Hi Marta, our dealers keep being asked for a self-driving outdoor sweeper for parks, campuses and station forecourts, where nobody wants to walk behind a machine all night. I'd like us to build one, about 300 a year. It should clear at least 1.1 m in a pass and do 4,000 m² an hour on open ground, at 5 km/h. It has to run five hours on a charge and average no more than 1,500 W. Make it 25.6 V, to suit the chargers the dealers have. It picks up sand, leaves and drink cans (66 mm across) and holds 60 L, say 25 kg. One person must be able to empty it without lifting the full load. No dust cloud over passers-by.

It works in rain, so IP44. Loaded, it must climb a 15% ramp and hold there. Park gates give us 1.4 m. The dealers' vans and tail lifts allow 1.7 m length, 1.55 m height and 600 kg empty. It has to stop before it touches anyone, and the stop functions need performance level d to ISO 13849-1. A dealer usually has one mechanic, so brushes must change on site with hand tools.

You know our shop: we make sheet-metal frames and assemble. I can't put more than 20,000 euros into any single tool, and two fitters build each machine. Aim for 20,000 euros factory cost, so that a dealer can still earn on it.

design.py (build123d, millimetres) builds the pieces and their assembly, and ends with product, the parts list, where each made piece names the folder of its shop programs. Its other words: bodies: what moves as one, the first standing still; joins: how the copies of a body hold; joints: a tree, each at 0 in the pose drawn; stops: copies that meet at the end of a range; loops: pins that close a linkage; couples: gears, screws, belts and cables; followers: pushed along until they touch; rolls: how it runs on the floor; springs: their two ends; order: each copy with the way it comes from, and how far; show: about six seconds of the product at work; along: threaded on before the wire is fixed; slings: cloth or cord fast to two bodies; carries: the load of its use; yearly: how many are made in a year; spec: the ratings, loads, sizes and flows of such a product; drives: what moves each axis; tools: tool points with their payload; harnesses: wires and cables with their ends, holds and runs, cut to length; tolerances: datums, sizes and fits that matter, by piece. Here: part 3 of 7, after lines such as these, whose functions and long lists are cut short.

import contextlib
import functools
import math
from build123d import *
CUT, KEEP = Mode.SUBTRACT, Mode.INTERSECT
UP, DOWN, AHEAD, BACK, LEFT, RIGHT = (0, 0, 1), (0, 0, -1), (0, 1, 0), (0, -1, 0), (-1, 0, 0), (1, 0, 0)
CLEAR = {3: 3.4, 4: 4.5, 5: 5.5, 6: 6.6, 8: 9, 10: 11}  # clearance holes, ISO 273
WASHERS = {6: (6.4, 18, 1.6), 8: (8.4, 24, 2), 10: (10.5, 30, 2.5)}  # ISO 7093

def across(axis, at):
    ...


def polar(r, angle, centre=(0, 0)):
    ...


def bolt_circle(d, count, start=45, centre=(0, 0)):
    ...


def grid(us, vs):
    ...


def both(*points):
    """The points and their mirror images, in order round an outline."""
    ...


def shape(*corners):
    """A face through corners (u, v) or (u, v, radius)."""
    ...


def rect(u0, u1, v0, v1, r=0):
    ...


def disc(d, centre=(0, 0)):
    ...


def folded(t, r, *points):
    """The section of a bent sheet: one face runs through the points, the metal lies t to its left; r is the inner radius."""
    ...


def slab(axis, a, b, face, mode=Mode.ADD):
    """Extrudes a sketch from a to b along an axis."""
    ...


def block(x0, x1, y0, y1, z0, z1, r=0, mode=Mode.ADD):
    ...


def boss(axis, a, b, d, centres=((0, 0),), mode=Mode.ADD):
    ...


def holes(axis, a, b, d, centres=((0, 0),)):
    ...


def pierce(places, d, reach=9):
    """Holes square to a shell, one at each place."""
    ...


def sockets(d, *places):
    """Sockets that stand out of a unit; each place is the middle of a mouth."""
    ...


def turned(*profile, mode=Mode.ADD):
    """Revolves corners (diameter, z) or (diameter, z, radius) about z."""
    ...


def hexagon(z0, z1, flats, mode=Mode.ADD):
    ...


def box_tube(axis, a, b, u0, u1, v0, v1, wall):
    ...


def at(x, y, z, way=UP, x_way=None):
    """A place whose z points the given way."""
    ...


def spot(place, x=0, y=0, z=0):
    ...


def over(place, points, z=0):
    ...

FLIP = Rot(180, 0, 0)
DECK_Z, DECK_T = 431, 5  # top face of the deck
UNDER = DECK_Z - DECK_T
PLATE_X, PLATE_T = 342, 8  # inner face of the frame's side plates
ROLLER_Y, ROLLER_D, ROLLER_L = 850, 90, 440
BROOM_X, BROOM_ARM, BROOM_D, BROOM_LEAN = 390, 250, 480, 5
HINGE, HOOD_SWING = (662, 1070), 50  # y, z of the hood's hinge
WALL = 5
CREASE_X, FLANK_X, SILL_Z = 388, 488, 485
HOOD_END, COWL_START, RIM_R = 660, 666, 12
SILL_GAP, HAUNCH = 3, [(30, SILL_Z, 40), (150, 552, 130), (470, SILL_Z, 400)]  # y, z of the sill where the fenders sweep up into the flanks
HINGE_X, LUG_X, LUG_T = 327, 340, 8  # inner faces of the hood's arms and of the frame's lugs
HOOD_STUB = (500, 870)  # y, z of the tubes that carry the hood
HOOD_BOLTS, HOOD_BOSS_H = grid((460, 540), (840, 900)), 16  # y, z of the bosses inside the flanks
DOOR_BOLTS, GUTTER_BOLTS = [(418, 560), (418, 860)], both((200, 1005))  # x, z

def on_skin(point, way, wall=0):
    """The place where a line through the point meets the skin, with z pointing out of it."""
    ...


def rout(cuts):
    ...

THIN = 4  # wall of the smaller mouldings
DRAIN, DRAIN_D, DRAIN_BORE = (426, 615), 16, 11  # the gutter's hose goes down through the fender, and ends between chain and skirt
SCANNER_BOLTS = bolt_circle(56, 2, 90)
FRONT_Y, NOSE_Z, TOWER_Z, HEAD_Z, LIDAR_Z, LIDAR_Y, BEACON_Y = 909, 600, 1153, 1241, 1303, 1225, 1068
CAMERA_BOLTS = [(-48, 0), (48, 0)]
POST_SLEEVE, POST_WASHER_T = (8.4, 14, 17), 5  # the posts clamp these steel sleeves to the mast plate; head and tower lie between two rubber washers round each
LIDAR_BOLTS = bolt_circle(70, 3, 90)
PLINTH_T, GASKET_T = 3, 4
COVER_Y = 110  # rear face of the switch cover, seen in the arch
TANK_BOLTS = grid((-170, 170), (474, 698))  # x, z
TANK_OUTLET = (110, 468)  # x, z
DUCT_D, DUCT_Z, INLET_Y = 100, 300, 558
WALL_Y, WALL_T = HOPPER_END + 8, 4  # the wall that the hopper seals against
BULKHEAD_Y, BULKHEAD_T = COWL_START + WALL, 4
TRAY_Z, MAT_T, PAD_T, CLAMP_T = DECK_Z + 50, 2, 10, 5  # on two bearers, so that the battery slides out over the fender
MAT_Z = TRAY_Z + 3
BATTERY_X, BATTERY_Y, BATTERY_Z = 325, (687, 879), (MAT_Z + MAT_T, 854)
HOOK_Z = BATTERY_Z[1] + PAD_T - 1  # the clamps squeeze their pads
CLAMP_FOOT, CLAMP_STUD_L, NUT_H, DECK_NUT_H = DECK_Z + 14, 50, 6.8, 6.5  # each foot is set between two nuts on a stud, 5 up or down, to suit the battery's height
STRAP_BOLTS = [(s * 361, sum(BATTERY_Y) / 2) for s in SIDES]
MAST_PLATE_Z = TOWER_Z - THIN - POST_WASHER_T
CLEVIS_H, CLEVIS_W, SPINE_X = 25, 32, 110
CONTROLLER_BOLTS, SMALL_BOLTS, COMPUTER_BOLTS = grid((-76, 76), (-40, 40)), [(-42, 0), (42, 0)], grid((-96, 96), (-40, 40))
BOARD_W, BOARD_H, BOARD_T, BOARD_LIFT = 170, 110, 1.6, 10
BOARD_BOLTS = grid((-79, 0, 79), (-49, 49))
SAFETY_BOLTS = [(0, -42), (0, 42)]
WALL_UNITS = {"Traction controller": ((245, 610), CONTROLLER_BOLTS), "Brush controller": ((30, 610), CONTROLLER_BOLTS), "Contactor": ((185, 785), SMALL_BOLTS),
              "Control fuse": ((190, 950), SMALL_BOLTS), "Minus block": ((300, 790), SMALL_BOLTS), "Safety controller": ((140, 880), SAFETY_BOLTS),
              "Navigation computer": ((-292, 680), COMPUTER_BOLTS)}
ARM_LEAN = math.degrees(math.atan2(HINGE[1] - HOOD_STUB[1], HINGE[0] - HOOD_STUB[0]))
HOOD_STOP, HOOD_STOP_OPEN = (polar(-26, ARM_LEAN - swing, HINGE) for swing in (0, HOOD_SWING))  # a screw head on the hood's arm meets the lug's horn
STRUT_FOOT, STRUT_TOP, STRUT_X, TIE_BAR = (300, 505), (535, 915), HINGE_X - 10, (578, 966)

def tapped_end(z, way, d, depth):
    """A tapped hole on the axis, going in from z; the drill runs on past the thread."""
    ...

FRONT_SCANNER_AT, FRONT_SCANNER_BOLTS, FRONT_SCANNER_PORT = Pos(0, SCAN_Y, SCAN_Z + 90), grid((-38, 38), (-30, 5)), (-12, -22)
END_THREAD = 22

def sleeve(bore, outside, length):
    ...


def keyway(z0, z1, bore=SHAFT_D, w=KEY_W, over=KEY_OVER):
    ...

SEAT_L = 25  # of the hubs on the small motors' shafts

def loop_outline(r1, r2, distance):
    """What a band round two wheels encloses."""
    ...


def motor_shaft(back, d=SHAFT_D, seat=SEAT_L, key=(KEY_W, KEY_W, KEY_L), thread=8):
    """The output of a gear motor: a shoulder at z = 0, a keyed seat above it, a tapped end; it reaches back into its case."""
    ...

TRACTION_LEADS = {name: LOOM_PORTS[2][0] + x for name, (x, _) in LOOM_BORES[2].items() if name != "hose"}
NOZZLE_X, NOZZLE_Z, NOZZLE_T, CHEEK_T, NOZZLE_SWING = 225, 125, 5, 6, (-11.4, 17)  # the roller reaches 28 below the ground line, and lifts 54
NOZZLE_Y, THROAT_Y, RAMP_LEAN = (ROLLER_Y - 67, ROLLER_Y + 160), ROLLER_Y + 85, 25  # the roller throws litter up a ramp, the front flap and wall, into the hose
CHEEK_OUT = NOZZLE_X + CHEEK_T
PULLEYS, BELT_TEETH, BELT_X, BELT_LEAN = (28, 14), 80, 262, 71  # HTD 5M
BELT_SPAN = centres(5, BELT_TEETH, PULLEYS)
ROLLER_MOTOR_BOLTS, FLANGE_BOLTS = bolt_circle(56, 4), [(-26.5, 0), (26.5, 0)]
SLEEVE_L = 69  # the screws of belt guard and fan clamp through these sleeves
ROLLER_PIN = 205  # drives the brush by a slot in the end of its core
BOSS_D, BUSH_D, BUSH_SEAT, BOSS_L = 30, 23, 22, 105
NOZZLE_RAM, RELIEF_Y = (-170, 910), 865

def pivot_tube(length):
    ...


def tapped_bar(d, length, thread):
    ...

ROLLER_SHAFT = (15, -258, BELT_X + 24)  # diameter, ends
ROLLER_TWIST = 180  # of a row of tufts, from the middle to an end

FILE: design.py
def make_roller_brush():
    """Six rows of tufts wind in a V whose point trails, so that they throw and push dirt toward the middle."""
    with BuildSketch() as rows:
        Circle(18)
        for angle in range(0, 360, 60):
            add(shape(polar(16, angle - 9), polar(46, angle - 7), polar(46, angle + 7), polar(16, angle + 9)))
        Circle(ROLLER_D / 2, mode=KEEP)
    with BuildPart() as brush:
        add(Solid.extrude_linear_with_rotation(rows.face(), (0, 0, 0), (0, 0, ROLLER_L / 2), ROLLER_TWIST))
        mirror(about=Plane.XY)
        boss("Z", -CHEEK_OUT - CHEEK_T - 1, 0, 22)  # the left bearing's ring is set against this end
        holes("Z", -ROLLER_L, ROLLER_L, ROLLER_SHAFT[0] + 0.2)
        slab("Y", -18.5, 18.5, rect(-2.1, 2.1, ROLLER_PIN - 2.1, ROLLER_L, 2.1), CUT)
    return brush.part


def make_roller_pin():
    return sleeve(2.4, 4, 36)


def make_roller_bearing_housing():
    with BuildPart() as housing:
        slab("Z", 0, 6, shape((44, 0, 7), (0, 24, 18), (-44, 0, 7), (0, -24, 18)))
        boss("Z", 0, 13, 40)
        holes("Z", 0, 13, 24.4)
        holes("Z", 0, 6, CLEAR[6], FLANGE_BOLTS)
    return housing.part


def make_roller_bearing_insert():
    with BuildPart() as insert:
        boss("Z", 1, 20, 24)
        holes("Z", 0, 20, ROLLER_SHAFT[0])
        holes("Y", -15, 0, 4, [(0, 16.5)])
    return insert.part


def belt_radius(teeth):
    return teeth * 5 / 2 / math.pi - 0.57


def pulley(teeth, bore):
    d = 2 * belt_radius(teeth)
    with BuildPart() as part:
        turned((bore, -10), (d + 7, -10), (d + 7, -8.5), (d, -8.5), (d, 8.5), (d + 7, 8.5), (d + 7, 10), (bore + 11, 10), (bore + 11, 22), (bore, 22))
        holes("Z", -8.5, 8.5, 3.2, bolt_circle(d - 1.2, teeth, 0))
        holes("Y", -20, 0, 4, [(0, 16)])
    return part.part


def make_roller_pulley():
    return pulley(PULLEYS[0], ROLLER_SHAFT[0])


def make_motor_pulley():
    return pulley(PULLEYS[1], 10)


def make_roller_belt():
    r1, r2 = map(belt_radius, PULLEYS)
    with BuildPart() as belt:
        slab("Z", -7.5, 7.5, loop_outline(r1 + 1.8, r2 + 1.8, BELT_SPAN))
        slab("Z", -7.5, 7.5, loop_outline(r1, r2, BELT_SPAN), CUT)  # its teeth are left off
    return belt.part


ROLLER_SOCKET, FAN_SOCKET = Rot(0, 0, 55) * at(42, 0, -80, RIGHT), at(0, -60, -105, BACK)


def face_motor(d, length, pilot, bore, thread, bolts, socket):
    """A motor that is screwed on by its face at z = 0; its shaft points along +z."""
    with BuildPart() as motor:
        turned((0, -length), (d, -length, 5), (d, 14 - length), (d - 3, 14 - length), (d - 3, -16), (d, -16), (d, 0), (pilot, 0), (pilot, 3), (0, 3))
        holes("Z", -30, 3, bore + 0.2)
        holes("Z", -14, 0, thread, bolts)
        sockets(22, socket)
    return motor.part


def make_roller_motor():
    return face_motor(76, 110, 30, 10, 5, ROLLER_MOTOR_BOLTS, ROLLER_SOCKET)


def make_roller_motor_shaft():
    with BuildPart() as shaft:
        boss("Z", -29.8, BELT_X + 22 - NOZZLE_X, 10)
    return shaft.part


HOSE_R, CUFF_L = 118, 44
CUFFS_AT = [at(0, WALL_Y + 14, DUCT_Z, AHEAD, DOWN), at(0, THROAT_Y, NOZZLE_Z + 11, UP, LEFT)]


def make_hose_cuff():
    with BuildPart() as cuff:
        turned((DUCT_D, 0), (DUCT_D + 6, 0), (DUCT_D + 6, CUFF_L - 14), (DUCT_D + 12, CUFF_L - 10), (DUCT_D + 12, CUFF_L), (DUCT_D + 3, CUFF_L), (DUCT_D + 3, CUFF_L - 10), (DUCT_D, CUFF_L - 10))
    return cuff.part


def make_litter_hose():
    end, start = (tuple(spot(cuff, z=CUFF_L - 10)) for cuff in CUFFS_AT)
    with BuildPart() as hose:
        with BuildLine() as path:
            FilletPolyline(start, (0, THROAT_Y, DUCT_Z), end, radius=HOSE_R)
        with BuildSketch(Plane(start)):
            Circle(DUCT_D / 2 + 1.5)
            Circle(DUCT_D / 2, mode=CUT)
        sweep(path=path.wire())
    return hose.part


def make_hose_clip():
    with BuildPart() as clip:
        boss("Z", -6, 6, DUCT_D + 7.6)
        boss("Y", -12, 12, 10, [(DUCT_D / 2 + 8, 0)])
        holes("Z", -6, 6, DUCT_D + 6)
    return clip.part


# ---------------------------------------------------------------- lift actuators
RAM_SHUT, RAM_STROKE, RAM_LIFT = 155, 50, 31  # eye to eye; the part of the stroke that lifts: the rest lets the bristles follow the ground and their wear
FLOAT_L, FLOAT = 65, 36  # a slotted sleeve hangs on a pin through the rod's eye, so that nozzle and brooms ride up freely
RAM_L = RAM_SHUT + RAM_LIFT + FLOAT_L  # pin to pin with the bristles just touching
FLOAT_D, FLOAT_BORE, FLOAT_SLOT = 25, 20.5, (9, -4.05, FLOAT + 4.5)  # the slot's width, and its ends from the rod's eye
FLOAT_PIN_L = FLOAT_D + 1
RAM_SOCKET = at(0, 64, 35, AHEAD)


def make_lift_actuator():
    eye = FLOAT_D / 2
    with BuildPart() as case:
        slab("Z", 20, 50, rect(-22, 22, -22, 60, 22))  # gearbox
        boss("X", -eye, eye, 20)
        block(-eye, eye, -10, 10, 0, 20)
        boss("Z", 50, 130, 33)
        boss("Z", 50, 112, 36, [(0, 38)])  # motor
        sockets(22, RAM_SOCKET)
        holes("Z", 52, 130, 20.3)
        holes("X", -eye, eye, 8.2)
    return case.part


def make_lift_actuator_rod():
    with BuildPart() as rod:
        turned((0, 53 - RAM_SHUT), (20, 53 - RAM_SHUT), (20, 9), (18, 10), (0, 10))
        holes("X", -11, 11, 8)
    return rod.part


def make_float_sleeve():
    w, top, foot = FLOAT_SLOT
    with BuildPart() as tube:
        boss("Z", -20, FLOAT_L + 11, FLOAT_D)
        holes("Z", -FLOAT_L, 2 * FLOAT_L, FLOAT_BORE)
        slab("X", -FLOAT_D, FLOAT_D, rect(-w / 2, w / 2, top, foot, w / 2), CUT)
        holes("X", -FLOAT_D, FLOAT_D, 8.2, [(0, FLOAT_L)])
    return tube.part


def make_float_pin():
    """The ridges beside its three grooves grip in the rod's eye, and its plain ends slide in the sleeve. The ridges are drawn as one band"""
    half = [(0, FLOAT_PIN_L / 2), (7, FLOAT_PIN_L / 2), (8, FLOAT_PIN_L / 2 - 0.5), (8, 7), (8.06, 6)]
    with BuildPart() as pin:
        turned(*half, *[(d, -z) for d, z in half[::-1]])
    return pin.part


def make_clevis_pin():
    """A headed pin with a groove for a DIN 6799 clip."""
    w = CLEVIS_W
    with BuildPart() as pin:
        turned((0, 3), (14, 3), (14, 0), (8, 0), (8, -w - 0.4), (6, -w - 0.4), (6, -w - 1.15), (8, -w - 1.15), (8, -w - 3), (7, -w - 4), (0, -w - 4))
    return pin.part


RELIEF_PINS = [(NOZZLE_RAM[0], RELIEF_Y, z) for z in (UNDER - CLEVIS_H, NOZZLE_Z + CLEVIS_H)]
RELIEF_D, RELIEF_WIRE, RELIEF_COILS = 25, 2.5, 38


def extension_spring(d, wire, span):
    """Hooked on two pins of 8, which stand a span apart."""
    r = (d - wire) / 2
    eye = r - wire / 2 - 4
    with BuildPart() as spring:
        boss("Z", eye + r - 0.4 * wire, span - eye - r + 0.4 * wire, d)  # its coils are drawn as a tube
        holes("Z", eye + r + 0.4 * wire, span - eye - r - 0.4 * wire, d - 2 * wire)
        with Locations(at(0, 0, eye, RIGHT), at(0, 0, span - eye, RIGHT)):
            Torus(r, wire / 2)
    return spring.part


def make_relief_spring():
    """Drawn out from 135 to 259 it pulls with 120 N, and leaves 23 N of the nozzle's weight on the tufts: 13 N when they are worn, 33 N on a rise of 15."""
    return extension_spring(RELIEF_D, RELIEF_WIRE, math.dist(*RELIEF_PINS))


def make_pin_clip():
    with BuildPart() as clip:
        boss("Z", 0, 0.7, 12)
        holes("Z", 0, 0.7, 6)
        block(0, 7, -2.6, 2.6, 0, 0.7, mode=CUT)
    return clip.part


# ---------------------------------------------------------------- side brooms; z = 0 is the top of the arm
BROOM_SWING, ARM_T = (-10.2, 15), 8
BOSS_X = (CHEEK_OUT + PLATE_X + 1.5) / 2
BROOM_RAM = (295, 140)  # x, and distance along the arm
BROOM_MOTOR_BOLTS, DRIVE_PINS = bolt_circle(106, 4), bolt_circle(72, 3, 60)
BROOM_SEAT, BROOM_DISC, BROOM_DROP = 12, 18, 105  # the shaft's shoulder under the arm's top; disc; disc's top to the tips
BROOM_SOCKET = at(45, 0, 85, RIGHT)
KNEE, KNEE_SWING, KNEE_LEVER, KNEE_L = (BROOM_X, 120), 20, 45, 48  # the swing arm's pin; its stop ahead and its spring behind; its tube
SWING_Z, KNEE_TOP = ARM_T + 2, KNEE_L + 3.8  # tops of the swing arm and of its pin, which leaves 0.8 of end play
SWING_PIN = [(18, -ARM_T), (20, 1 - ARM_T), (20, KNEE_TOP - 1), (18, KNEE_TOP)]
RETURN_D, RETURN_WIRE, RETURN_COILS, RETURN_SPAN, RETURN_Z = 16, 2, 38, 135, 18.5
BROOM_HUB = [(39, 0), (40, 0.5), (40, 15), (96, 15), (98, 16), (98, SEAT_L - 1), (96, SEAT_L)]


def make_broom_arm():
    """It lifts, and carries the swing arm on a pin."""
    x, y = KNEE[0] - BOSS_X, KNEE[1]
    with BuildPart() as arm:
        slab("Z", -ARM_T / 2, ARM_T / 2, shape((-46, -14, 4), (46, -14, 4), (46, 50, 30), (x + 26, y - 20, 24), (x + 26, y + KNEE_LEVER + 16, 20), (-46, y + KNEE_LEVER + 16, 30)))
        holes("Z", -ARM_T, ARM_T, 20.3, [(x, y)])
        holes("Z", -ARM_T, ARM_T, 8, [(x, y + KNEE_LEVER)])
        holes("Z", -ARM_T, ARM_T, 6, [(x - RETURN_SPAN, y - KNEE_LEVER)])
    return arm.part


def make_swing_arm():
    """A wall or post that meets the disc swings it in under the body. A screw's head in its window ends the swing both ways."""
    reach, half = BROOM_ARM - KNEE[1], KNEE_LEVER * math.sin(math.radians(KNEE_SWING / 2)) + 6.5
    with BuildPart() as arm:
        slab("Z", -ARM_T / 2, ARM_T / 2, shape(*both((10, -KNEE_LEVER - 12, 10), (64, reach - 36, 50), (64, reach + 64, 62))))
        slab("Z", -ARM_T, ARM_T, Rot(0, 0, -KNEE_SWING / 2) * rect(-half, half, KNEE_LEVER - 8.5, KNEE_LEVER + 8, 4), CUT)
        holes("Z", -ARM_T, ARM_T, BOSS_D + 0.3)
        holes("Z", -ARM_T, ARM_T, 50.3, [(0, reach)])
        holes("Z", -ARM_T, ARM_T, 6, [(0, -KNEE_LEVER), *[(x, reach + y) for x, y in BROOM_MOTOR_BOLTS]])
    return arm.part


def make_swing_tube():
    return pivot_tube(KNEE_L)


def make_swing_pin():
    with BuildPart() as pin:
        turned((0, -ARM_T), *SWING_PIN, (0, KNEE_TOP))
        tapped_end(KNEE_TOP, -1, 10, END_THREAD)
    return pin.part


def make_return_spring():
    """Drawn out from 100 to 143 it holds the broom out with 3.3 N m, and pulls with 93 N at the end of the swing."""
    return extension_spring(RETURN_D, RETURN_WIRE, RETURN_SPAN)


def make_broom_motor():
    with BuildPart() as motor:
        turned((0, -6), (50, -6), (50, 0), (122, 0), (122, 8), (90, 8), (90, 48, 4), (78, 48), (78, 124), (150, 124, 3), (150, 136, 6), (70, 144), (0, 144))  # gearbox, motor, rain cap
        sockets(22, BROOM_SOCKET)
        holes("Z", -6, 30, 25.2)
        holes("Z", 0, 8, CLEAR[6], BROOM_MOTOR_BOLTS)
    return motor.part


def make_broom_motor_shaft():
    return motor_shaft(BROOM_SEAT + SWING_Z + 29.8)


def make_broom_hub():
    with BuildPart() as hub:
        turned((0, 0), *BROOM_HUB, (0, SEAT_L))
        keyway(0, SEAT_L)
        holes("Z", 0, SEAT_L, 8, DRIVE_PINS)
    return hub.part


def make_drive_pin():
    with BuildPart() as pin:
        turned((5, 0), (7, 0), (8, 1), (8, 19), (7, 20), (5, 20))
    return pin.part


def make_broom_disc():
    with BuildPart() as plate:
        turned((CLEAR[8], 0), (250, 0, 5), (264, BROOM_DISC), (CLEAR[8], BROOM_DISC))
        holes("Z", 0, BROOM_DISC, 8.3, DRIVE_PINS)
    return plate.part


def make_broom_bristles():
    tufts = lambda d, deep: shape(*[polar(d / 2 - deep * (k % 2), 3.75 * k) for k in range(96)])
    with BuildPart() as bristles:
        loft([across("Z", BROOM_DISC) * tufts(256, 2), across("Z", BROOM_DROP) * tufts(BROOM_D, 7)], ruled=True)
        turned((0, BROOM_DISC), (196, BROOM_DISC), (BROOM_D - 110, BROOM_DROP), (0, BROOM_DROP), mode=CUT)
    return bristles.part


# ---------------------------------------------------------------- filter box and fan
BOX_X, BOX_Y, BOX_END, BOX_Z, BOX_T, FRONT_T = 275, 185, 400, 865, 3, 6
LID_Z = BOX_Z + FRONT_T + 0.7 * GASKET_T
SHELF_Z, FILTER_Y, FILTER_H = 460, 295, 119  # with its own gasket squeezed by 1
FILTER_Z = SHELF_Z + FILTER_H
PLEAT_Z = FILTER_Z - 8
FILTER_BOLTS, LID_BOLTS = grid((-245, 245), (FILTER_Y - 30, FILTER_Y + 30)), grid((-266, 266), (230, 360))
MOUNTS, MOUNT_H, FILTER_CLAMP_T = grid((-214, 214), (FILTER_Y - 23, FILTER_Y + 23)), 20, 5
SHAKER_AT = Pos(130, FILTER_Y - 20, FILTER_Z + FILTER_CLAMP_T + MOUNT_H + 3)
FAN, FAN_Y, SCROLL_W, IMPELLER_D, EYE_D = (-100, 660), BOX_END + FRONT_T, SLEEVE_L, 250, 124
FAN_AT = at(FAN[0], FAN_Y + SCROLL_W, FAN[1], BACK)  # the inner face of the motor plate
FAN_BOLTS, FAN_MOTOR_BOLTS = [(-130, 130), (148, 130), (148, -163), (-130, -188)], bolt_circle(85, 4)
FAN_SEAT, BLADE_W = 10, 49
SCROLL_MOUTH = (-142, -175, -60)  # its plane, floor and top, from the fan's axis
EXHAUST_Y = (FAN_Y + 2, FAN_Y + 188)
EXHAUST_X = FAN[0] + SCROLL_MOUTH[0] - 0.7 * GASKET_T
EXHAUST = [(EXHAUST_X, DECK_Z), (EXHAUST_X, 614), (-300, 614), (-396, 518), (-396, DECK_Z)]
EXHAUST_MOUTH = (FAN_Y + 6, FAN_Y + SCROLL_W, FAN[1] + SCROLL_MOUTH[1] + 2, FAN[1] + SCROLL_MOUTH[2])
EXHAUST_SLOT, EXHAUST_PITCH = 8, 11  # no finger reaches the impeller through them
ISOLATOR_AT = at(12, COVER_Y, 822, BACK)
ISOLATOR_BOLTS, ISOLATOR_ON = [(-26, 0), (26, 0)], -22
SHIELD, SHIELD_Z = both((58, 22, 3), (58, -6, 3), (40, -22, 3)), 830  # the charging flap and the lock's plate, either side of the isolator
CHARGER_AT, CHARGER_BOLTS = at(-80, COVER_Y, SHIELD_Z, AHEAD, LEFT), both((46, 6))
LOCK_AT, LOCK_TURN = at(120, COVER_Y - BOX_T, 821, BACK), 90
HOOD_SWITCH_AT, HOOD_SWITCH_BOLTS = at(177, 153, BOX_Z - BOX_T, DOWN), [(-12, 0), (12, 0)]  # it faces the keeper's leg, just behind the edge of the cover's slot
COVER_BOLTS, COVER_PORT, HOSE_PORT = [(BOX_Y + 18, z) for z in (500, 820)], (149, 735), (160, TANK_OUTLET[1])  # y, z
COVER_SOCKET_AT, COVER_SOCKET_ENDS = at(BOX_X + BOX_T, COVER_PORT[0], 660, RIGHT), (-16, 10)
SHAKER_PORT = (SHAKER_AT.position.X, SHAKER_AT.position.Z + 32)
PUMP_AT = at(205, FAN_Y, 600, AHEAD)
SHAKER_SOCKET, PUMP_PORTS = at(0, 60, 32, AHEAD), {"motor": at(0, -65, 32, BACK), "in": at(0, 61, 46, AHEAD), "out": at(-36, 38, 32, LEFT)}


def make_filter_box():
    with BuildPart() as box:
        slab("Z", DECK_Z, BOX_Z, folded(BOX_T, 3, (-BOX_X, BOX_END), (-BOX_X, BOX_Y), (BOX_X, BOX_Y), (BOX_X, BOX_END)))
        holes("X", -BOX_X, BOX_X, CLEAR[6], COVER_BOLTS)
    return box.part


def lock_hole():
    """The cam lock's standard cut-out: round, with two flats."""
    extrude(LOCK_AT * (disc(CAM_LOCK_D + 0.4) & rect(-12, 12, -CAM_LOCK_FLAT / 2 - 0.2, CAM_LOCK_FLAT / 2 + 0.2)), 2 * BOX_T, dir=AHEAD, mode=CUT)


def make_switch_cover():
    """Carries tank, isolator, charging socket and lock, and shuts their terminals in behind the filter box. It is wired on the bench, and held by four screws from outside."""
    x = BOX_X + BOX_T
    with BuildPart() as cover:
        slab("Z", DECK_Z, BOX_Z - 10, folded(BOX_T, 3, (-x, BOX_Y + 32), (-x, COVER_Y), (x, COVER_Y), (x, BOX_Y + 32)))
        slab("X", 10 - x, x - 10, folded(BOX_T, 3, (BOX_Y - 3, BOX_Z), (COVER_Y, BOX_Z), (COVER_Y, BOX_Z - 20)))
        block(KEEPER_X - 6, KEEPER_X + 4.5, COVER_Y + 10, BOX_Y + 10, BOX_Z - BOX_T, BOX_Z, 2, CUT)
        holes("X", -x, x, CLEAR[6], COVER_BOLTS)
        holes("Y", COVER_Y, COVER_Y + BOX_T, CLEAR[8], TANK_BOLTS)
        holes("Y", COVER_Y, COVER_Y + BOX_T, 15, [TANK_OUTLET])
        holes("X", 0, x, 14, [HOSE_PORT])
        holes("X", 0, x, 50, [COVER_PORT])
        pierce([ISOLATOR_AT, COVER_SOCKET_AT], 22.5)
        pierce(over(ISOLATOR_AT, ISOLATOR_BOLTS) + over(CHARGER_AT, CHARGER_BOLTS) + over(HOOD_SWITCH_AT, HOOD_SWITCH_BOLTS), CLEAR[5])
        extrude(CHARGER_AT * rect(-32.5, 32.5, -14.5, 14.5, 6), BOX_T, dir=AHEAD, mode=CUT)
        lock_hole()
    return cover.part


def make_cover_socket():
    inner, outer = COVER_SOCKET_ENDS
    with BuildPart() as socket:
        turned((0, inner), (20, inner), (22, inner + 1), (22, 0), (28, 0), (28, 4), (16, 4), (16, outer), (0, outer))
    return socket.part


def make_lock_plate():
    with BuildPart() as plate:
        slab("Y", COVER_Y - BOX_T, COVER_Y, Pos(LOCK_AT.position.X, SHIELD_Z) * shape(*SHIELD))
        lock_hole()
    return plate.part


def make_filter_box_front():
    with BuildPart() as wall:
        block(-BOX_X, BOX_X, BOX_END, FAN_Y, DECK_Z, BOX_Z)
        holes("Y", BOX_END, FAN_Y, EYE_D - 4, [FAN])
        holes("Y", BOX_END, FAN_Y, 6, [(FAN[0] + x, FAN[1] + z) for x, z in FAN_BOLTS])
        holes("Y", BOX_END, FAN_Y, 18, [SHAKER_PORT])
        pierce(over(PUMP_AT, SMALL_BOLTS), 5)
    return wall.part


def make_filter_shelf():
    with BuildPart() as shelf:
        slab("Z", SHELF_Z - FRONT_T, SHELF_Z, shape(*both((BOX_X - BOX_T - 0.2, BOX_END), (BOX_X - BOX_T - 0.2, BOX_Y + BOX_T, 3))))
        block(-232, 232, FILTER_Y - 74, FILTER_Y + 74, 0, SHELF_Z, 10, CUT)
        holes("Z", 0, SHELF_Z, 6, FILTER_BOLTS)
    return shelf.part

def lid_sheet(t, hole, mouth=True):
    with BuildPart() as sheet:
        block(-BOX_X - 3, BOX_X + 3, BOX_Y - 2, FAN_Y + 3, 0, t, 6)
        if mouth:
            block(-257, 257, FILTER_Y - 97, FILTER_Y + 97, 0, t, 4, CUT)
        holes("Z", 0, t, hole, LID_BOLTS)
    return sheet.part


def make_filter_box_rim():
    return lid_sheet(FRONT_T, 6)


def make_lid_gasket():
    return lid_sheet(GASKET_T, CLEAR[6])


def make_filter_lid():
    return lid_sheet(3, CLEAR[6], mouth=False)


def make_panel_filter():
    pleats = [(-236 + k * 472 / 40, SHELF_Z + 8 if k % 2 else PLEAT_Z - 8) for k in range(41)]
    with BuildPart() as panel:
        block(-254, 254, FILTER_Y - 92, FILTER_Y + 92, SHELF_Z, FILTER_Z, 5)
        block(-235, 235, FILTER_Y - 76, FILTER_Y + 76, SHELF_Z, FILTER_Z, mode=CUT)
        slab("Y", FILTER_Y - 77, FILTER_Y + 77, shape(*pleats, *[(x, z + 8) for x, z in pleats[::-1]]))
        holes("Z", 0, BOX_Z, CLEAR[6], FILTER_BOLTS)
    return panel.part


FILTER_STUD_L = 145


def make_filter_stud():
    with BuildPart() as stud:
        turned((0, 0), *shank(6, FILTER_STUD_L))
    return stud.part


def make_wing_nut():
    with BuildPart() as nut:
        turned((0, 0), (12, 0), (9.6, 7.8), (0, 7.8))
        slab("Y", -1.2, 1.2, shape(*both((5, 2.8), (11, 6.8), (15, 13.8), (10.2, 15.6), (4, 7.8))))
        holes("Z", 0, 16, 6)
    return nut.part


def make_filter_clamp():
    with BuildPart() as clamp:
        block(200, 256, -45, 45, 0, FILTER_CLAMP_T, 6)
        holes("Z", 0, FILTER_CLAMP_T, CLEAR[6], [(x, y - FILTER_Y) for x, y in FILTER_BOLTS + MOUNTS])
    return clamp.part


def make_shaker_mount_plate():
    with BuildPart() as plate:
        turned((6, 0), (19.4, 0), (19.4, 2), (9.4, 2), (9.4, 7), (0, 7), (0, 6), (6, 6))
    return plate.part


def make_shaker_mount_rubber():
    with BuildPart() as rubber:
        turned((0, 7), (9.4, 7), (9.4, 2), (20, 2), (20, MOUNT_H - 2), (9.4, MOUNT_H - 2), (9.4, MOUNT_H - 7), (0, MOUNT_H - 7))
    return rubber.part


def make_shaker_plate():
    x, y, z = spot(SHAKER_AT)
    with BuildPart() as plate:
        slab("X", -195, 195, Pos(FILTER_Y, 0) * folded(3, 3, *both((45, PLEAT_Z + 0.3), (45, z))))
        block(-227, 227, FILTER_Y - 35, FILTER_Y + 35, z - 3, z, 6)
        holes("Z", 0, z, CLEAR[6], MOUNTS)
        holes("Z", 0, z, CLEAR[5], [(x + u, y + v) for u, v in SMALL_BOLTS])
        holes("Z", 0, z, 50, [(u, FILTER_Y) for u in range(-160, 30, 62)])
    return plate.part


def footed_unit(ports, *profile):
    """A round unit lying along y on a foot with two screw holes."""
    with BuildPart() as can:
        turned(*profile)
    with BuildPart() as unit:
        block(-50, 50, -18, 18, 0, 4, 6)
        block(-20, 20, -18, 18, 4, 14)
        add(at(0, 0, 32, AHEAD) * can.part)
        sockets(16, *ports)
        holes("Z", 0, 4, CLEAR[5], SMALL_BOLTS)
    return unit.part


def make_filter_shaker():
    return footed_unit([SHAKER_SOCKET], (0, -55), (58, -55, 10), (58, -30), (52, -30), (52, 30), (58, 30), (58, 55, 10), (0, 55))


def make_spray_pump():
    return footed_unit(PUMP_PORTS.values(), (0, -60), (46, -60, 4), (46, 20), (60, 20), (60, 55, 4), (0, 55))


def make_fan_scroll():
    x, floor, top = SCROLL_MOUTH
    with BuildPart() as scroll:
        slab("Z", 0, SCROLL_W, folded(2, 2, (x, floor), (160, floor, 158), (160, 142, 148), (x, 142, 138), (x, top)))
    return scroll.part


def make_exhaust_duct():
    """A diffuser: the filtered air leaves by 25,000 mm2 of slots at 6.8 m/s, cools the bay, and goes out at the hood's arch and seam, far above the ground."""
    with BuildPart() as duct:
        slab("Y", *EXHAUST_Y, folded(2, 2, *EXHAUST[1:]))
        slope = at(EXHAUST[2][0], EXHAUST_Y[0], EXHAUST[2][1], (-1, 0, 1), AHEAD)
        rout([(slope, rect(y, y + EXHAUST_SLOT, 12, 92, EXHAUST_SLOT / 2), 2) for y in range(10, 170, EXHAUST_PITCH)])
    return duct.part


def make_exhaust_duct_wall():
    with BuildPart() as wall:
        slab("X", EXHAUST_X - 2, EXHAUST_X, rect(*EXHAUST_Y, DECK_Z, EXHAUST[1][1] - 2))
        slab("X", EXHAUST_X - 2, EXHAUST_X, rect(*EXHAUST_MOUTH, 3), CUT)
    return wall.part


def make_exhaust_duct_end():
    x, eave = EXHAUST[3]
    with BuildPart() as plate:
        slab("Y", -1, 1, shape(*EXHAUST[:2], *[(u, z, 4) for u, z in EXHAUST[2:-1]], EXHAUST[-1]))
        for z in range(490, 600, EXHAUST_PITCH):
            slab("Y", -1, 1, rect(x + 10 + max(z + EXHAUST_SLOT - eave, 0), EXHAUST_X - 10, z, z + EXHAUST_SLOT, EXHAUST_SLOT / 2), CUT)
        holes("Y", -1, 1, 12, [(EXHAUST_X - 30, DECK_Z)])  # drain
    return plate.part


def make_exhaust_gasket():
    y0, y1, z0, z1 = EXHAUST_MOUTH
    with BuildPart() as gasket:
        slab("X", EXHAUST_X, EXHAUST_X + GASKET_T, rect(FAN_Y, y1 + 10, z0 - 10, z1 + 10, 3))
        slab("X", EXHAUST_X, EXHAUST_X + GASKET_T, rect(*EXHAUST_MOUTH, 3), CUT)
    return gasket.part


def make_fan_plate():
    with BuildPart() as plate:
        block(SCROLL_MOUTH[0], 170, -200, 152, -5, 0, 10)
        holes("Z", -5, 0, 50.3)
        holes("Z", -5, 0, CLEAR[6], FAN_BOLTS + FAN_MOTOR_BOLTS)
    return plate.part


def make_fan_motor():
    return face_motor(112, 140, 50, 25, 6, FAN_MOTOR_BOLTS, FAN_SOCKET)


def make_fan_motor_shaft():
    return motor_shaft(FAN_SEAT + 34.8)


FAN_HUB = [(43, 0), (44, 0.5), (44, SEAT_L - 0.5), (43, SEAT_L)]


def make_impeller_hub():
    with BuildPart() as hub:
        turned((0, 0), *FAN_HUB, (0, SEAT_L))
        keyway(0, SEAT_L)
    return hub.part


def make_impeller_disc():
    return sleeve(44.2, IMPELLER_D, 3)


def make_impeller_shroud():
    return sleeve(EYE_D, IMPELLER_D, 3)


def make_impeller_vane():
    with BuildPart() as vane:
        block(EYE_D / 2 + 1, IMPELLER_D / 2 - 1, -1.5, 1.5, 0, BLADE_W)
    return vane.part


def grommet(bore, hole, flange, wall):
    with BuildPart() as part:
        turned((bore, 2), (flange, 2), (flange, 0), (hole, 0), (hole, -wall), (hole + 1.6, -wall), (hole, -wall - 2), (bore, -wall - 2))
    return part.part


def make_cable_grommet():
    return grommet(12, 18, 22, FRONT_T)


def make_hose_grommet():
    return grommet(7, 14, 18, BOX_T)


def make_cover_grommet():
    return grommet(42, 50, 56, BOX_T)


def make_battery_grommet():
    return grommet(42, 50, 56, BULKHEAD_T)


# ---------------------------------------------------------------- what carries the hood
HOOD_PAD_X = FLANK_X - WALL - HOOD_BOSS_H - LUG_T
STRUT_L = math.dist(STRUT_FOOT, STRUT_TOP)
STRUT_OPEN = polar(math.dist(HINGE, STRUT_TOP), math.degrees(math.atan2(STRUT_TOP[1] - HINGE[1], STRUT_TOP[0] - HINGE[0])) - HOOD_SWING, HINGE)
STRUT_TRAVEL = math.dist(STRUT_FOOT, STRUT_OPEN) - STRUT_L
STRUT_MOUTH = 160  # the tube's lower end, from the foot


def make_hood_arm():
    with BuildPart() as arm:
        slab("X", -LUG_T / 2, LUG_T / 2, Pos(*HOOD_STUB) * Rot(0, 0, ARM_LEAN) * loop_outline(30, 14, math.dist(HINGE, HOOD_STUB)))
        holes("X", -LUG_T, LUG_T, 14, [HINGE])
        holes("X", -LUG_T, LUG_T, 6, [STRUT_TOP, HOOD_STOP])
        holes("X", -LUG_T, LUG_T, CLEAR[10], [TIE_BAR, HOOD_STUB])
    return arm.part


def make_hood_stub():
    with BuildPart() as tube:
        box_tube("Z", 0, HOOD_PAD_X - HINGE_X - LUG_T, -15, 15, -15, 15, 3)
    return tube.part


def make_hood_pad():
    y, z = HOOD_STUB
    with BuildPart() as pad:
        slab("X", -LUG_T / 2, LUG_T / 2, rect(y - 52, y + 52, z - 42, z + 42, 10))
        holes("X", -LUG_T, LUG_T, 8, HOOD_BOLTS)
    return pad.part


def make_hood_boss():
    with BuildPart() as foot:
        turned((0, 0), (36, 0), (36, 4), (22, 6), (22, HOOD_BOSS_H), (6, HOOD_BOSS_H), (6, 3), (0, 3))
    return foot.part


def make_hinge_shim():
    return sleeve(12.2, 20, LUG_X - HINGE_X - LUG_T - 2)


STOP_SLEEVE_L = 8


def make_stop_sleeve():
    return sleeve(6.4, 10, STOP_SLEEVE_L)


CAM_LOCK_D, CAM_LOCK_FLAT, CAM_LOCK_L, CAM_LOCK_PLUG = 19, 16, 30, 13
CAM_L, CAM_W, CAM_T, CAM_CRANK, CAM_SEAT = 40, 16, 2, 30, -CAM_LOCK_L - 0.2
KEEPER_X = LOCK_AT.position.X + CAM_L - 12
KEEPER_AT, KEEPER_BOLTS = on_skin((KEEPER_X + 46, 98, 920), (0, -4, 3), WALL) * FLIP * Pos(0, 0, 0.03), [(-22, 0), (22, 0)]


def make_cam_lock_barrel():
    with BuildPart() as barrel:
        boss("Z", -CAM_LOCK_L, 0, CAM_LOCK_D)
        block(-12, 12, -CAM_LOCK_FLAT / 2, CAM_LOCK_FLAT / 2, -CAM_LOCK_L, 0, mode=KEEP)
        turned((0, 0), (23, 0), (23, 1.5), (21, 2.5), (0, 2.5))
        holes("Z", -CAM_LOCK_L, 3, CAM_LOCK_PLUG + 0.1)
    return barrel.part


def make_cam_lock_plug():
    with BuildPart() as plug:
        boss("Z", CAM_SEAT, 2.5, CAM_LOCK_PLUG)
        block(-1.2, 1.2, -4, 4, -14, 3, mode=CUT)  # keyway
        block(-4, 4, -4, 4, CAM_SEAT - CAM_T + 0.2, CAM_SEAT)
        holes("Z", CAM_SEAT - CAM_T, CAM_SEAT + 10, 6)
    return plug.part


def make_cam_lock_tongue():
    with BuildPart() as tongue:
        slab("Y", -CAM_W / 2, CAM_W / 2, folded(CAM_T, 1, (CAM_L, CAM_SEAT - CAM_CRANK), (14, CAM_SEAT - CAM_CRANK), (14, CAM_SEAT), (-CAM_W / 2, CAM_SEAT)))
        block(-CAM_W / 2, CAM_L, -CAM_W / 2, CAM_W / 2, CAM_SEAT - CAM_CRANK - CAM_T, 0, 4, KEEP)
        block(-4.03, 4.03, -4.03, 4.03, -2 * CAM_LOCK_L, 0, mode=CUT)
    return tongue.part


def make_cam_lock_nut():
    with BuildPart() as nut:
        hexagon(-2 * BOX_T - 3, -2 * BOX_T, 22)
        holes("Z", -CAM_LOCK_L, 0, CAM_LOCK_D)
    return nut.part


def make_hood_keeper():
    """A hook that reaches down into the switch cover, under the lock's cam."""
    toe = LOCK_AT.position.Z - CAM_W / 2 - 0.5
    hook = [(162, 895, 20), (162, toe, 2), (181, toe, 2), (181, toe - 10, 3), (148, toe - 10, 6), (148, BOX_Z + 12, 8)]
    leg = KEEPER_X - KEEPER_AT.position.X
    with BuildPart() as keeper:
        slab("Y", -150, 150, folded(3, 3, (leg, 160), (leg, HOOD_BOSS_H), (35, HOOD_BOSS_H)))
        slab("X", -60, 60, shape((-12, 0), (-12, 30, 10), *[(*spot(KEEPER_AT.inverse(), KEEPER_X, y, z)[1:], r) for y, z, r in hook], (12, 30, 10), (12, 0)), KEEP)
        holes("Z", 0, 30, CLEAR[6], KEEPER_BOLTS)
    return keeper.part


HOOD_SWITCH_SOCKET = at(10, 4, 30)


def make_hood_switch():
    """Senses the keeper."""
    with BuildPart() as switch:
        block(-24, 24, -12, 12, 0, 24, 3)
        holes("Z", 0, 9, 5, HOOD_SWITCH_BOLTS)
        sockets(11, HOOD_SWITCH_SOCKET)
    return switch.part


def make_hood_buffer():
    with BuildPart() as buffer:
        turned((0, -8), (8, -8), (10.4, -THIN - 1), (9, -THIN - 1), (9, 0), (16, 0), (16, SILL_GAP, 1), (0, SILL_GAP))
    return buffer.part


def make_flank_plug():
    with BuildPart() as plug:
        turned((0, -WALL - 4), (13, -WALL - 4), (15.2, -WALL - 1), (14, -WALL), (14, 0), (20, 0), (18, 1.5), (0, 2))
    return plug.part


def make_hood_tie_bar():
    return tapped_bar(20, 2 * HINGE_X, 10)


def strut_eye(z):
    boss("X", -9.7, 9.7, 16, [(0, z)])
    holes("X", -10, 10, 8.1, [(0, z)])


def make_gas_spring_tube():
    with BuildPart() as tube:
        turned((8.1, STRUT_MOUTH), (18, STRUT_MOUTH), (18, STRUT_L - 22), (8, STRUT_L - 18), (8, STRUT_L - 5), (0, STRUT_L - 5), (0, STRUT_L - 26), (16, STRUT_L - 26), (16, STRUT_MOUTH + 20), (8.1, STRUT_MOUTH + 20))
        strut_eye(STRUT_L)
    return tube.part


def make_gas_spring_rod():
    piston = STRUT_MOUTH + 20 + STRUT_TRAVEL
    with BuildPart() as rod:
        turned((0, 5), (8, 5), (8, piston), (15.9, piston), (15.9, piston + 10), (0, piston + 10))
        strut_eye(0)
    return rod.part


def shoulder_screw(d, length, thread, thread_l, head, head_h):
    """ISO 7379; z = 0 is the shoulder that seats on the work."""
    with BuildPart() as screw:
        turned((0, -thread_l), (thread - 1, -thread_l), (thread, 0.5 - thread_l), (thread, 0), (d, 0), (d, length), (head, length), (head, length + head_h), (0, length + head_h))
        hexagon(length + head_h / 2, length + head_h, d / 2, CUT)
    return screw.part


def make_shoulder_screw():
    return shoulder_screw(8, 20, 6, 11, 13, 5.5)


def make_hinge_screw():
    return shoulder_screw(12, 16, 10, 16, 18, 9)


# ---------------------------------------------------------------- supply and control
BATTERY_POLES = {"plus": (165, 800), "minus": (270, 800)}


def make_battery():
    y0, y1 = BATTERY_Y
    with BuildPart() as battery:
        block(-BATTERY_X, BATTERY_X, y0, y1, *BATTERY_Z)
        fillet(battery.edges(), 5)
        studs(BATTERY_Z[1], BATTERY_POLES.values(), 8)
        add(at(0, (y0 + y1) / 2 - 5, BATTERY_Z[1] + 18, AHEAD) * sleeve(25, 45, 10))  # lifting eye
        for y in (y0 + 24, y1 - 24):
            slab("Y", y - 8, y + 8, folded(8, 6, (BATTERY_X, 680), (BATTERY_X + 30, 680), (BATTERY_X + 30, 570), (BATTERY_X, 570)))  # handles
    return battery.part


def make_battery_clamp():
    """One at each end of the battery, hooked over its top; the left one stays when the battery is changed."""
    x, y = STRAP_BOLTS[1]
    with BuildPart() as clamp:
        slab("Y", -50, 50, folded(CLAMP_T, CLAMP_T, (BATTERY_X - 30, HOOK_Z), (BATTERY_X + 0.5, HOOK_Z), (BATTERY_X + 0.5, CLAMP_FOOT), (x + 18, CLAMP_FOOT)))
        block(x - 7.5, x + 7.5, -CLEAR[8] / 2, CLEAR[8] / 2, CLAMP_FOOT, CLAMP_FOOT + CLAMP_T, CLEAR[8] / 2, CUT)
    return clamp.part


def make_clamp_pad():
    with BuildPart() as pad:
        block(BATTERY_X - 29, BATTERY_X - 6, -48, 48, HOOK_Z - PAD_T, HOOK_Z, 3)
    return pad.part


def make_clamp_stud():
    with BuildPart() as stud:
        turned((0, 0), *shank(8, CLAMP_STUD_L))
    return stud.part


def make_setting_nut():
    return plain_nut(8, 13, NUT_H)


def make_clamp_nut():
    return nylon_nut(8, 13, 6.8, 9.2)


def make_battery_mat():
    with BuildPart() as mat:
        block(-BATTERY_X, BATTERY_X, *BATTERY_Y, MAT_Z, MAT_Z + MAT_T, 10)
    return mat.part


def finned_unit(w, h, d, bolts, bus, ports):
    with BuildPart() as unit:
        block(-w / 2 - 16, w / 2 + 16, -h / 2, h / 2, 0, 4, 5)
        block(-w / 2, w / 2, -h / 2, h / 2, 4, d, 4)
        for x in range(12 - w // 2, w // 2 - 10, 12):
            block(x - 1.5, x + 1.5, 6 - h / 2, 12, d, d + 8)
        holes("Z", 0, 4, CLEAR[5], bolts)
        sockets(20, bus, *ports.values())
    return unit.part


CONTROLLER, CONTROLLER_STUDS, STUD_SEAT = (136, 110, 44), {"plus": (-30, 36), "minus": (30, 36)}, 8
BUS_SOCKET, COMPUTER_INLET = at(0, 61, 24, AHEAD), at(-70, 61, 24, AHEAD)
SPEED_OUT, SPEED_IN = at(-55, 36, 50), at(0, 0, 66)  # the wheels' encoders are looped through to the safety controller
TRACTION_SOCKETS, BRUSH_SOCKETS, COMPUTER_SOCKETS = ({name: at(x, -61, 24, BACK) for name, x in row.items()} for row in (
    {name: x - WALL_UNITS["Traction controller"][0][0] for name, x in TRACTION_LEADS.items()},
    {"fan": -52, "left broom": -26, "roller": 0, "steering": 26, "right broom": 52}, {"left scanner": -60, "right scanner": -25, "camera": 40, "lidar": 70}))


def studs(z, places, d=6):
    """Terminal studs with their nuts, and room for two lugs; the lugs' rubber boots are left off"""
    boss("Z", z, z + STUD_SEAT, d + 10, places)
    boss("Z", z, z + STUD_SEAT + 7 + d, d, places)
    for place in places:
        slab("Z", z + STUD_SEAT + 4, z + STUD_SEAT + 4 + d, shape(*bolt_circle(1.9 * d, 6, 0, place)))


def controller(outputs):
    with BuildPart() as unit:
        add(finned_unit(*CONTROLLER, CONTROLLER_BOLTS, BUS_SOCKET, outputs))
        studs(CONTROLLER[2], CONTROLLER_STUDS.values())
    return unit.part


def make_traction_controller():
    return controller({**TRACTION_SOCKETS, "speed": SPEED_OUT})


def make_brush_controller():
    return controller(BRUSH_SOCKETS)


def make_navigation_computer():
    return finned_unit(176, 110, 52, COMPUTER_BOLTS, COMPUTER_INLET, COMPUTER_SOCKETS)


POLES, COIL_SOCKET = [(-18, 0), (18, 0)], at(-38, -22, 30, LEFT)
SWITCHGEAR = {"Contactor": (80, 60), "Main fuse": (32, 30), "Control fuse": (26, 24), "Minus block": (36, 20), "Charging socket": (28, 34)}  # height, depth


def switchgear(name, *ports):
    h, d = SWITCHGEAR[name]
    with BuildPart() as unit:
        block(-50, 50, -12, 12, 0, 4, 6)
        block(-32, 32, -h / 2, h / 2, 0, d, 6)
        studs(d, POLES)
        holes("Z", 0, 4, CLEAR[5], SMALL_BOLTS)
        for port in ports:
            sockets(22, port)
    return unit.part


def make_contactor():
    return switchgear("Contactor", COIL_SOCKET)


def make_main_fuse():
    return switchgear("Main fuse")


def make_control_fuse():
    return switchgear("Control fuse")


def make_minus_block():
    return switchgear("Minus block")


PILOT_SOCKET, SAFETY_SOCKET = at(0, -14, 20, BACK), at(-40, 0, 45, LEFT)


def make_charging_socket():
    """z = 0 is the panel's outer face, and z points in."""
    h, d = SWITCHGEAR["Charging socket"]
    with BuildPart() as unit:
        slab("Z", -8, 0, shape(*SHIELD))
        block(-32, 32, -h / 2, h / 2, 0, d, 6)
        studs(d, POLES)
        holes("Z", -8, d - 6, 16, POLES)
        holes("Z", -8, 10, 6)  # the plug's pin opens the pilot contact
        holes("Z", -8, 0, 5, CHARGER_BOLTS)
    return unit.part


def make_charging_flap():
    with BuildPart() as flap:
        slab("Z", -13, -8, shape(*SHIELD))
        fillet(flap.edges().group_by(Axis.Z)[0], 2)
        block(-14, 14, -20, -14, -17, -13, 2)  # finger lip
        boss("Z", -8, -3, 16, POLES)  # two bungs, which seal the contacts' bores
    return flap.part


def make_safety_controller():
    with BuildPart() as unit:
        block(-12, 12, -50, 50, 0, 4, 6)
        block(-35, 35, -32, 32, 0, 60, 4)
        block(-40, -35, -27, 27, 37, 53)  # socket
        sockets(20, SPEED_IN)
        holes("Z", 0, 4, CLEAR[5], SAFETY_BOLTS)
    return unit.part


def make_isolator():
    with BuildPart() as body:
        block(-34, 34, -24, 24, -BOX_T - 8, -BOX_T, 8)
        holes("Z", -BOX_T - 8, -BOX_T, 5, ISOLATOR_BOLTS)
        boss("Z", -45, -BOX_T, 40)
        block(-15, 15, -30, 30, -53, -41, 6)
        boss("Z", -67, -53, 6, [(0, -18), (0, 18)])
        boss("Z", -BOX_T, 14, 22)
        slab("Z", 14, 24, Rot(0, 0, ISOLATOR_ON) * rect(-4, 4, -4, 4))
    return body.part


def make_isolator_lever():
    with BuildPart() as lever:
        block(-10, 10, -60, 10, 14, 30, 9)
        fillet(lever.edges().group_by(Axis.Z)[-1], 4)
        block(-3.98, 3.98, -3.98, 3.98, 14, 25, mode=CUT)
    return lever.part


def make_vehicle_board():
    with BuildPart() as board:
        block(-BOARD_W / 2, BOARD_W / 2, -BOARD_H / 2, BOARD_H / 2, 0, BOARD_T)
        holes("Z", 0, BOARD_T, 3.2, BOARD_BOLTS)
    return board.part


BOARD_PLUGS = {"J1": (75, 37, RIGHT), "J2": (-74, -36, LEFT), "J3": (75, -28.5, RIGHT), "J4": (-74, 5, LEFT), "J5": (-12, -37, BACK), "J6": (-47, -37, BACK), "J7": (20, -37, BACK), "J9": (75, 8.5, RIGHT)}
CASE_W, CASE_H, CASE_SEAM, CASE_D, CASE_T = 240, 160, 78, 96, 3
CASE_BOLTS = grid((9 - CASE_W / 2, CASE_W / 2 - 9), (9 - CASE_H / 2, CASE_H / 2 - 9))
ENTRY_BORES = {"J1": 8, "J2": 10, "J3": 14, "J5": 12, "J6": 13, "J7": 12, "J9": 13}
ENTRIES = {ref: at(way[0] * CASE_W / 2 or x, way[1] * CASE_H / 2 or y, CASE_SEAM, way) for ref, (x, y, way) in BOARD_PLUGS.items() if ref in ENTRY_BORES}
HOOD_SOCKET, HOOD_SOCKET_BOLTS, HOOD_SOCKET_ENDS = at(-10, CASE_H / 2, 67, AHEAD), both((23.5, 0)), (-CASE_T - 4, 7)  # D-sub shell size B, IEC 60807-3


def case_half(face, floor):
    """The looms are laid into the seam; its gasket and the lips of the entries are left off"""
    block(-CASE_W / 2, CASE_W / 2, -CASE_H / 2, CASE_H / 2, face, CASE_SEAM, 9)
    block(CASE_T - CASE_W / 2, CASE_W / 2 - CASE_T, CASE_T - CASE_H / 2, CASE_H / 2 - CASE_T, floor, CASE_SEAM, 6, CUT)
    boss("Z", face, CASE_SEAM, 14, CASE_BOLTS)
    for ref, place in ENTRIES.items():
        pierce([place], ENTRY_BORES[ref], CASE_T)


def make_board_box():
    with BuildPart() as box:
        case_half(0, CASE_T)
        holes("Z", CASE_SEAM - 14, CASE_SEAM, 5, CASE_BOLTS)
        holes("Z", 0, CASE_T, 3.2, BOARD_BOLTS)
        extrude(HOOD_SOCKET * rect(-20, 20, -5, 5, 2), CASE_T, dir=BACK, mode=CUT)
        pierce(over(HOOD_SOCKET, HOOD_SOCKET_BOLTS), CLEAR[3], CASE_T)
    return box.part


def make_hood_socket():
    """Its flange lies on the box's outside, and seals cut-out and screws."""
    inner, outer = HOOD_SOCKET_ENDS
    with BuildPart() as socket:
        block(-29, 29, -9.5, 9.5, 0, outer, 3)
        block(-19.5, 19.5, -4.5, 4.5, inner, 0, 2)
        holes("Z", 0, 6, 3, HOOD_SOCKET_BOLTS)
    return socket.part


def make_board_box_lid():
    with BuildPart() as lid:
        case_half(CASE_D, CASE_D - CASE_T)
        holes("Z", CASE_SEAM, CASE_D, CLEAR[5], CASE_BOLTS)
    return lid.part


GUTTER_X, GUTTER_Y, GUTTER_Z, GUTTER_H, GUTTER_T = 383, COWL_START - 30, 984, 14, 2
SPOUT, SPOUT_D, SPOUT_L = (GUTTER_X - 13, COWL_START - 15), DRAIN_BORE + 1, 26  # the hose is stretched over it


def make_rain_gutter():
    """Catches what comes through the hood's seam; a spout and a hose at each end lead it out under the deck."""
    with BuildPart() as gutter:
        slab("X", -GUTTER_X, GUTTER_X, folded(GUTTER_T, 2, (GUTTER_Y, GUTTER_Z + GUTTER_H), (GUTTER_Y, GUTTER_Z), (COWL_START, GUTTER_Z), (COWL_START, 1015)))
        holes("Y", COWL_START - GUTTER_T, COWL_START, CLEAR[6], GUTTER_BOLTS)
        holes("Z", GUTTER_Z, GUTTER_Z + GUTTER_T, SPOUT_D + 0.2, both(SPOUT))
    return gutter.part


def make_gutter_end():
    with BuildPart() as plate:
        slab("X", -GUTTER_T / 2, GUTTER_T / 2, rect(GUTTER_Y, COWL_START, GUTTER_Z, GUTTER_Z + GUTTER_H, 2))
    return plate.part


def make_gutter_spout():
    return sleeve(SPOUT_D - 2, SPOUT_D, SPOUT_L)


def make_drain_hose():
    reach, top = math.dist(SPOUT, DRAIN), (0, 0, GUTTER_Z - 4)
    with BuildPart() as hose:
        with BuildLine() as path:
            FilletPolyline(top, (0, 0, 940), (reach, 0, 885), (reach, 0, UNDER - 60), radius=40)
        with BuildSketch(Plane(top)):
            Circle(DRAIN_D / 2)
            Circle(DRAIN_BORE / 2, mode=CUT)
        sweep(path=path.wire())
    return hose.part


def standoff(d, flats, length, stud):
    with BuildPart() as part:
        hexagon(0, length, flats)
        boss("Z", -stud, 0, d)
        holes("Z", length - 2.4 * d, length, d)
    return part.part


LIDAR_POST_Z = MAST_PLATE_Z + POST_SLEEVE[2] + WASHERS[8][2]
LIDAR_POST_L, LIDAR_STUD = LIDAR_Z - PLINTH_T - LIDAR_POST_Z, 30


def make_board_standoff():
    return standoff(3, 5.5, BOARD_LIFT, 8)


def make_lidar_post():
    return standoff(8, 17, LIDAR_POST_L, LIDAR_STUD)


def make_post_sleeve():
    return sleeve(*POST_SLEEVE)


def make_post_washer():
    return sleeve(POST_SLEEVE[1], WASHERS[8][1], POST_WASHER_T)


# ---------------------------------------------------------------- sensors, lamps and controls
def make_lidar_base():
    with BuildPart() as base:
        boss("Z", 0, 12, 102)
        boss("Z", -10, 0, 18)
        holes("Z", 0, 11, 6, LIDAR_BOLTS)
    return base.part


def make_lidar_window():
    with BuildPart() as window:
        boss("Z", 12, 84, 99)
    return window.part


def make_lidar_cap():
    with BuildPart() as cap:
        turned((0, 84), (102, 84), (102, 91), (114, 91), (114, 97, 3), (0, 97))
    return cap.part


SCANNER_SOCKET = at(47, 0, 17, RIGHT)


def make_corner_scanner():
    """It hangs from z = 0; z points down."""
    with BuildPart() as body:
        turned((0, 0), (88, 0), (88, 38), (92, 38), (92, 45), (0, 45))
        holes("Z", 0, 45, 7, SCANNER_BOLTS)
        holes("Z", 6, 45, 11, SCANNER_BOLTS)
        sockets(11, SCANNER_SOCKET)
    return body.part


def scanner_tier(*profile):
    with BuildPart() as tier:
        turned(*profile)
        holes("Z", 0, 90, 11, SCANNER_BOLTS)
    return tier.part


def make_scanner_window():
    return scanner_tier((0, 45), (87, 45), (87, 60), (0, 60))


def make_scanner_cap():
    return scanner_tier((0, 60), (91, 60), (88, 84, 4), (0, 84))


# The scanner's protective fields begin at the bumper; the safety controller picks one by the wheels' speed. Down a wet 15% the machine stops with 0.76 m/s2 after 0.15 s.
#   to 1.39 m/s, in the open: 1.8 m ahead and 750 to each side; it stops in 1.48 m.
#   to 0.8 m/s, along an edge: 0.8 m ahead and 660 to each side, 30 past the bristles; it stops in 0.54 m.
#   to 0.3 m/s, turning and docking: 0.3 m ahead and 660 to each side; it stops in 0.1 m.
#   At rest and in reverse, which is held to 0.3 m/s, no field stops it: it steers and backs away from what it has met.
def make_front_scanner():
    """It hangs from z = 0"""
    with BuildPart() as body:
        block(-52, 52, -50, 52, -68, 0, 14)
        holes("Z", -12, 0, 6, FRONT_SCANNER_BOLTS)
        sockets(16, Pos(*FRONT_SCANNER_PORT, 10))
    return body.part


def make_front_scanner_window():
    with BuildPart() as window:
        turned((0, -68), (96, -68), (82, -112, 6), (0, -112))
    return window.part


def make_beacon():
    """The lamp under the yellow lens"""
    with BuildPart() as beacon:
        turned((0, -16), (20, -16), (20, -14), (22, -14), (22, 0), (30, 0), (30, 36, 12), (0, 36))
    return beacon.part


def make_headlamp():
    with BuildPart() as lamp:
        turned((0, -16), (20, -16), (20, -14), (22, -14), (22, 0), (60, 0), (56, 14, 6), (0, 18))
    return lamp.part


def make_depth_camera():
    with BuildPart() as camera:
        block(-62, 62, -16, 16, 0, 28, 15)
        holes("Z", 26, 28, 12, [(-30, 0), (-10, 0), (10, 0), (30, 0)])
        holes("Z", 0, 28, CLEAR[6], CAMERA_BOLTS)
        holes("Z", 6, 28, 11, CAMERA_BOLTS)
    return camera.part


def make_stop_button():
    with BuildPart() as body:
        turned((0, -40), (20, -40), (20, -16), (22, -16), (22, 0), (30, 0), (30, 12), (20, 12), (20, 18), (0, 18))
    return body.part


def make_stop_button_head():
    with BuildPart() as head:
        turned((0, 18), (36, 18), (36, 28, 4), (0, 31))
    return head.part


def thin_nut(d):
    with BuildPart() as nut:
        hexagon(0, 6, d + 5)
        holes("Z", 0, 6, d)
    return nut.part


def make_panel_nut():
    return thin_nut(22)
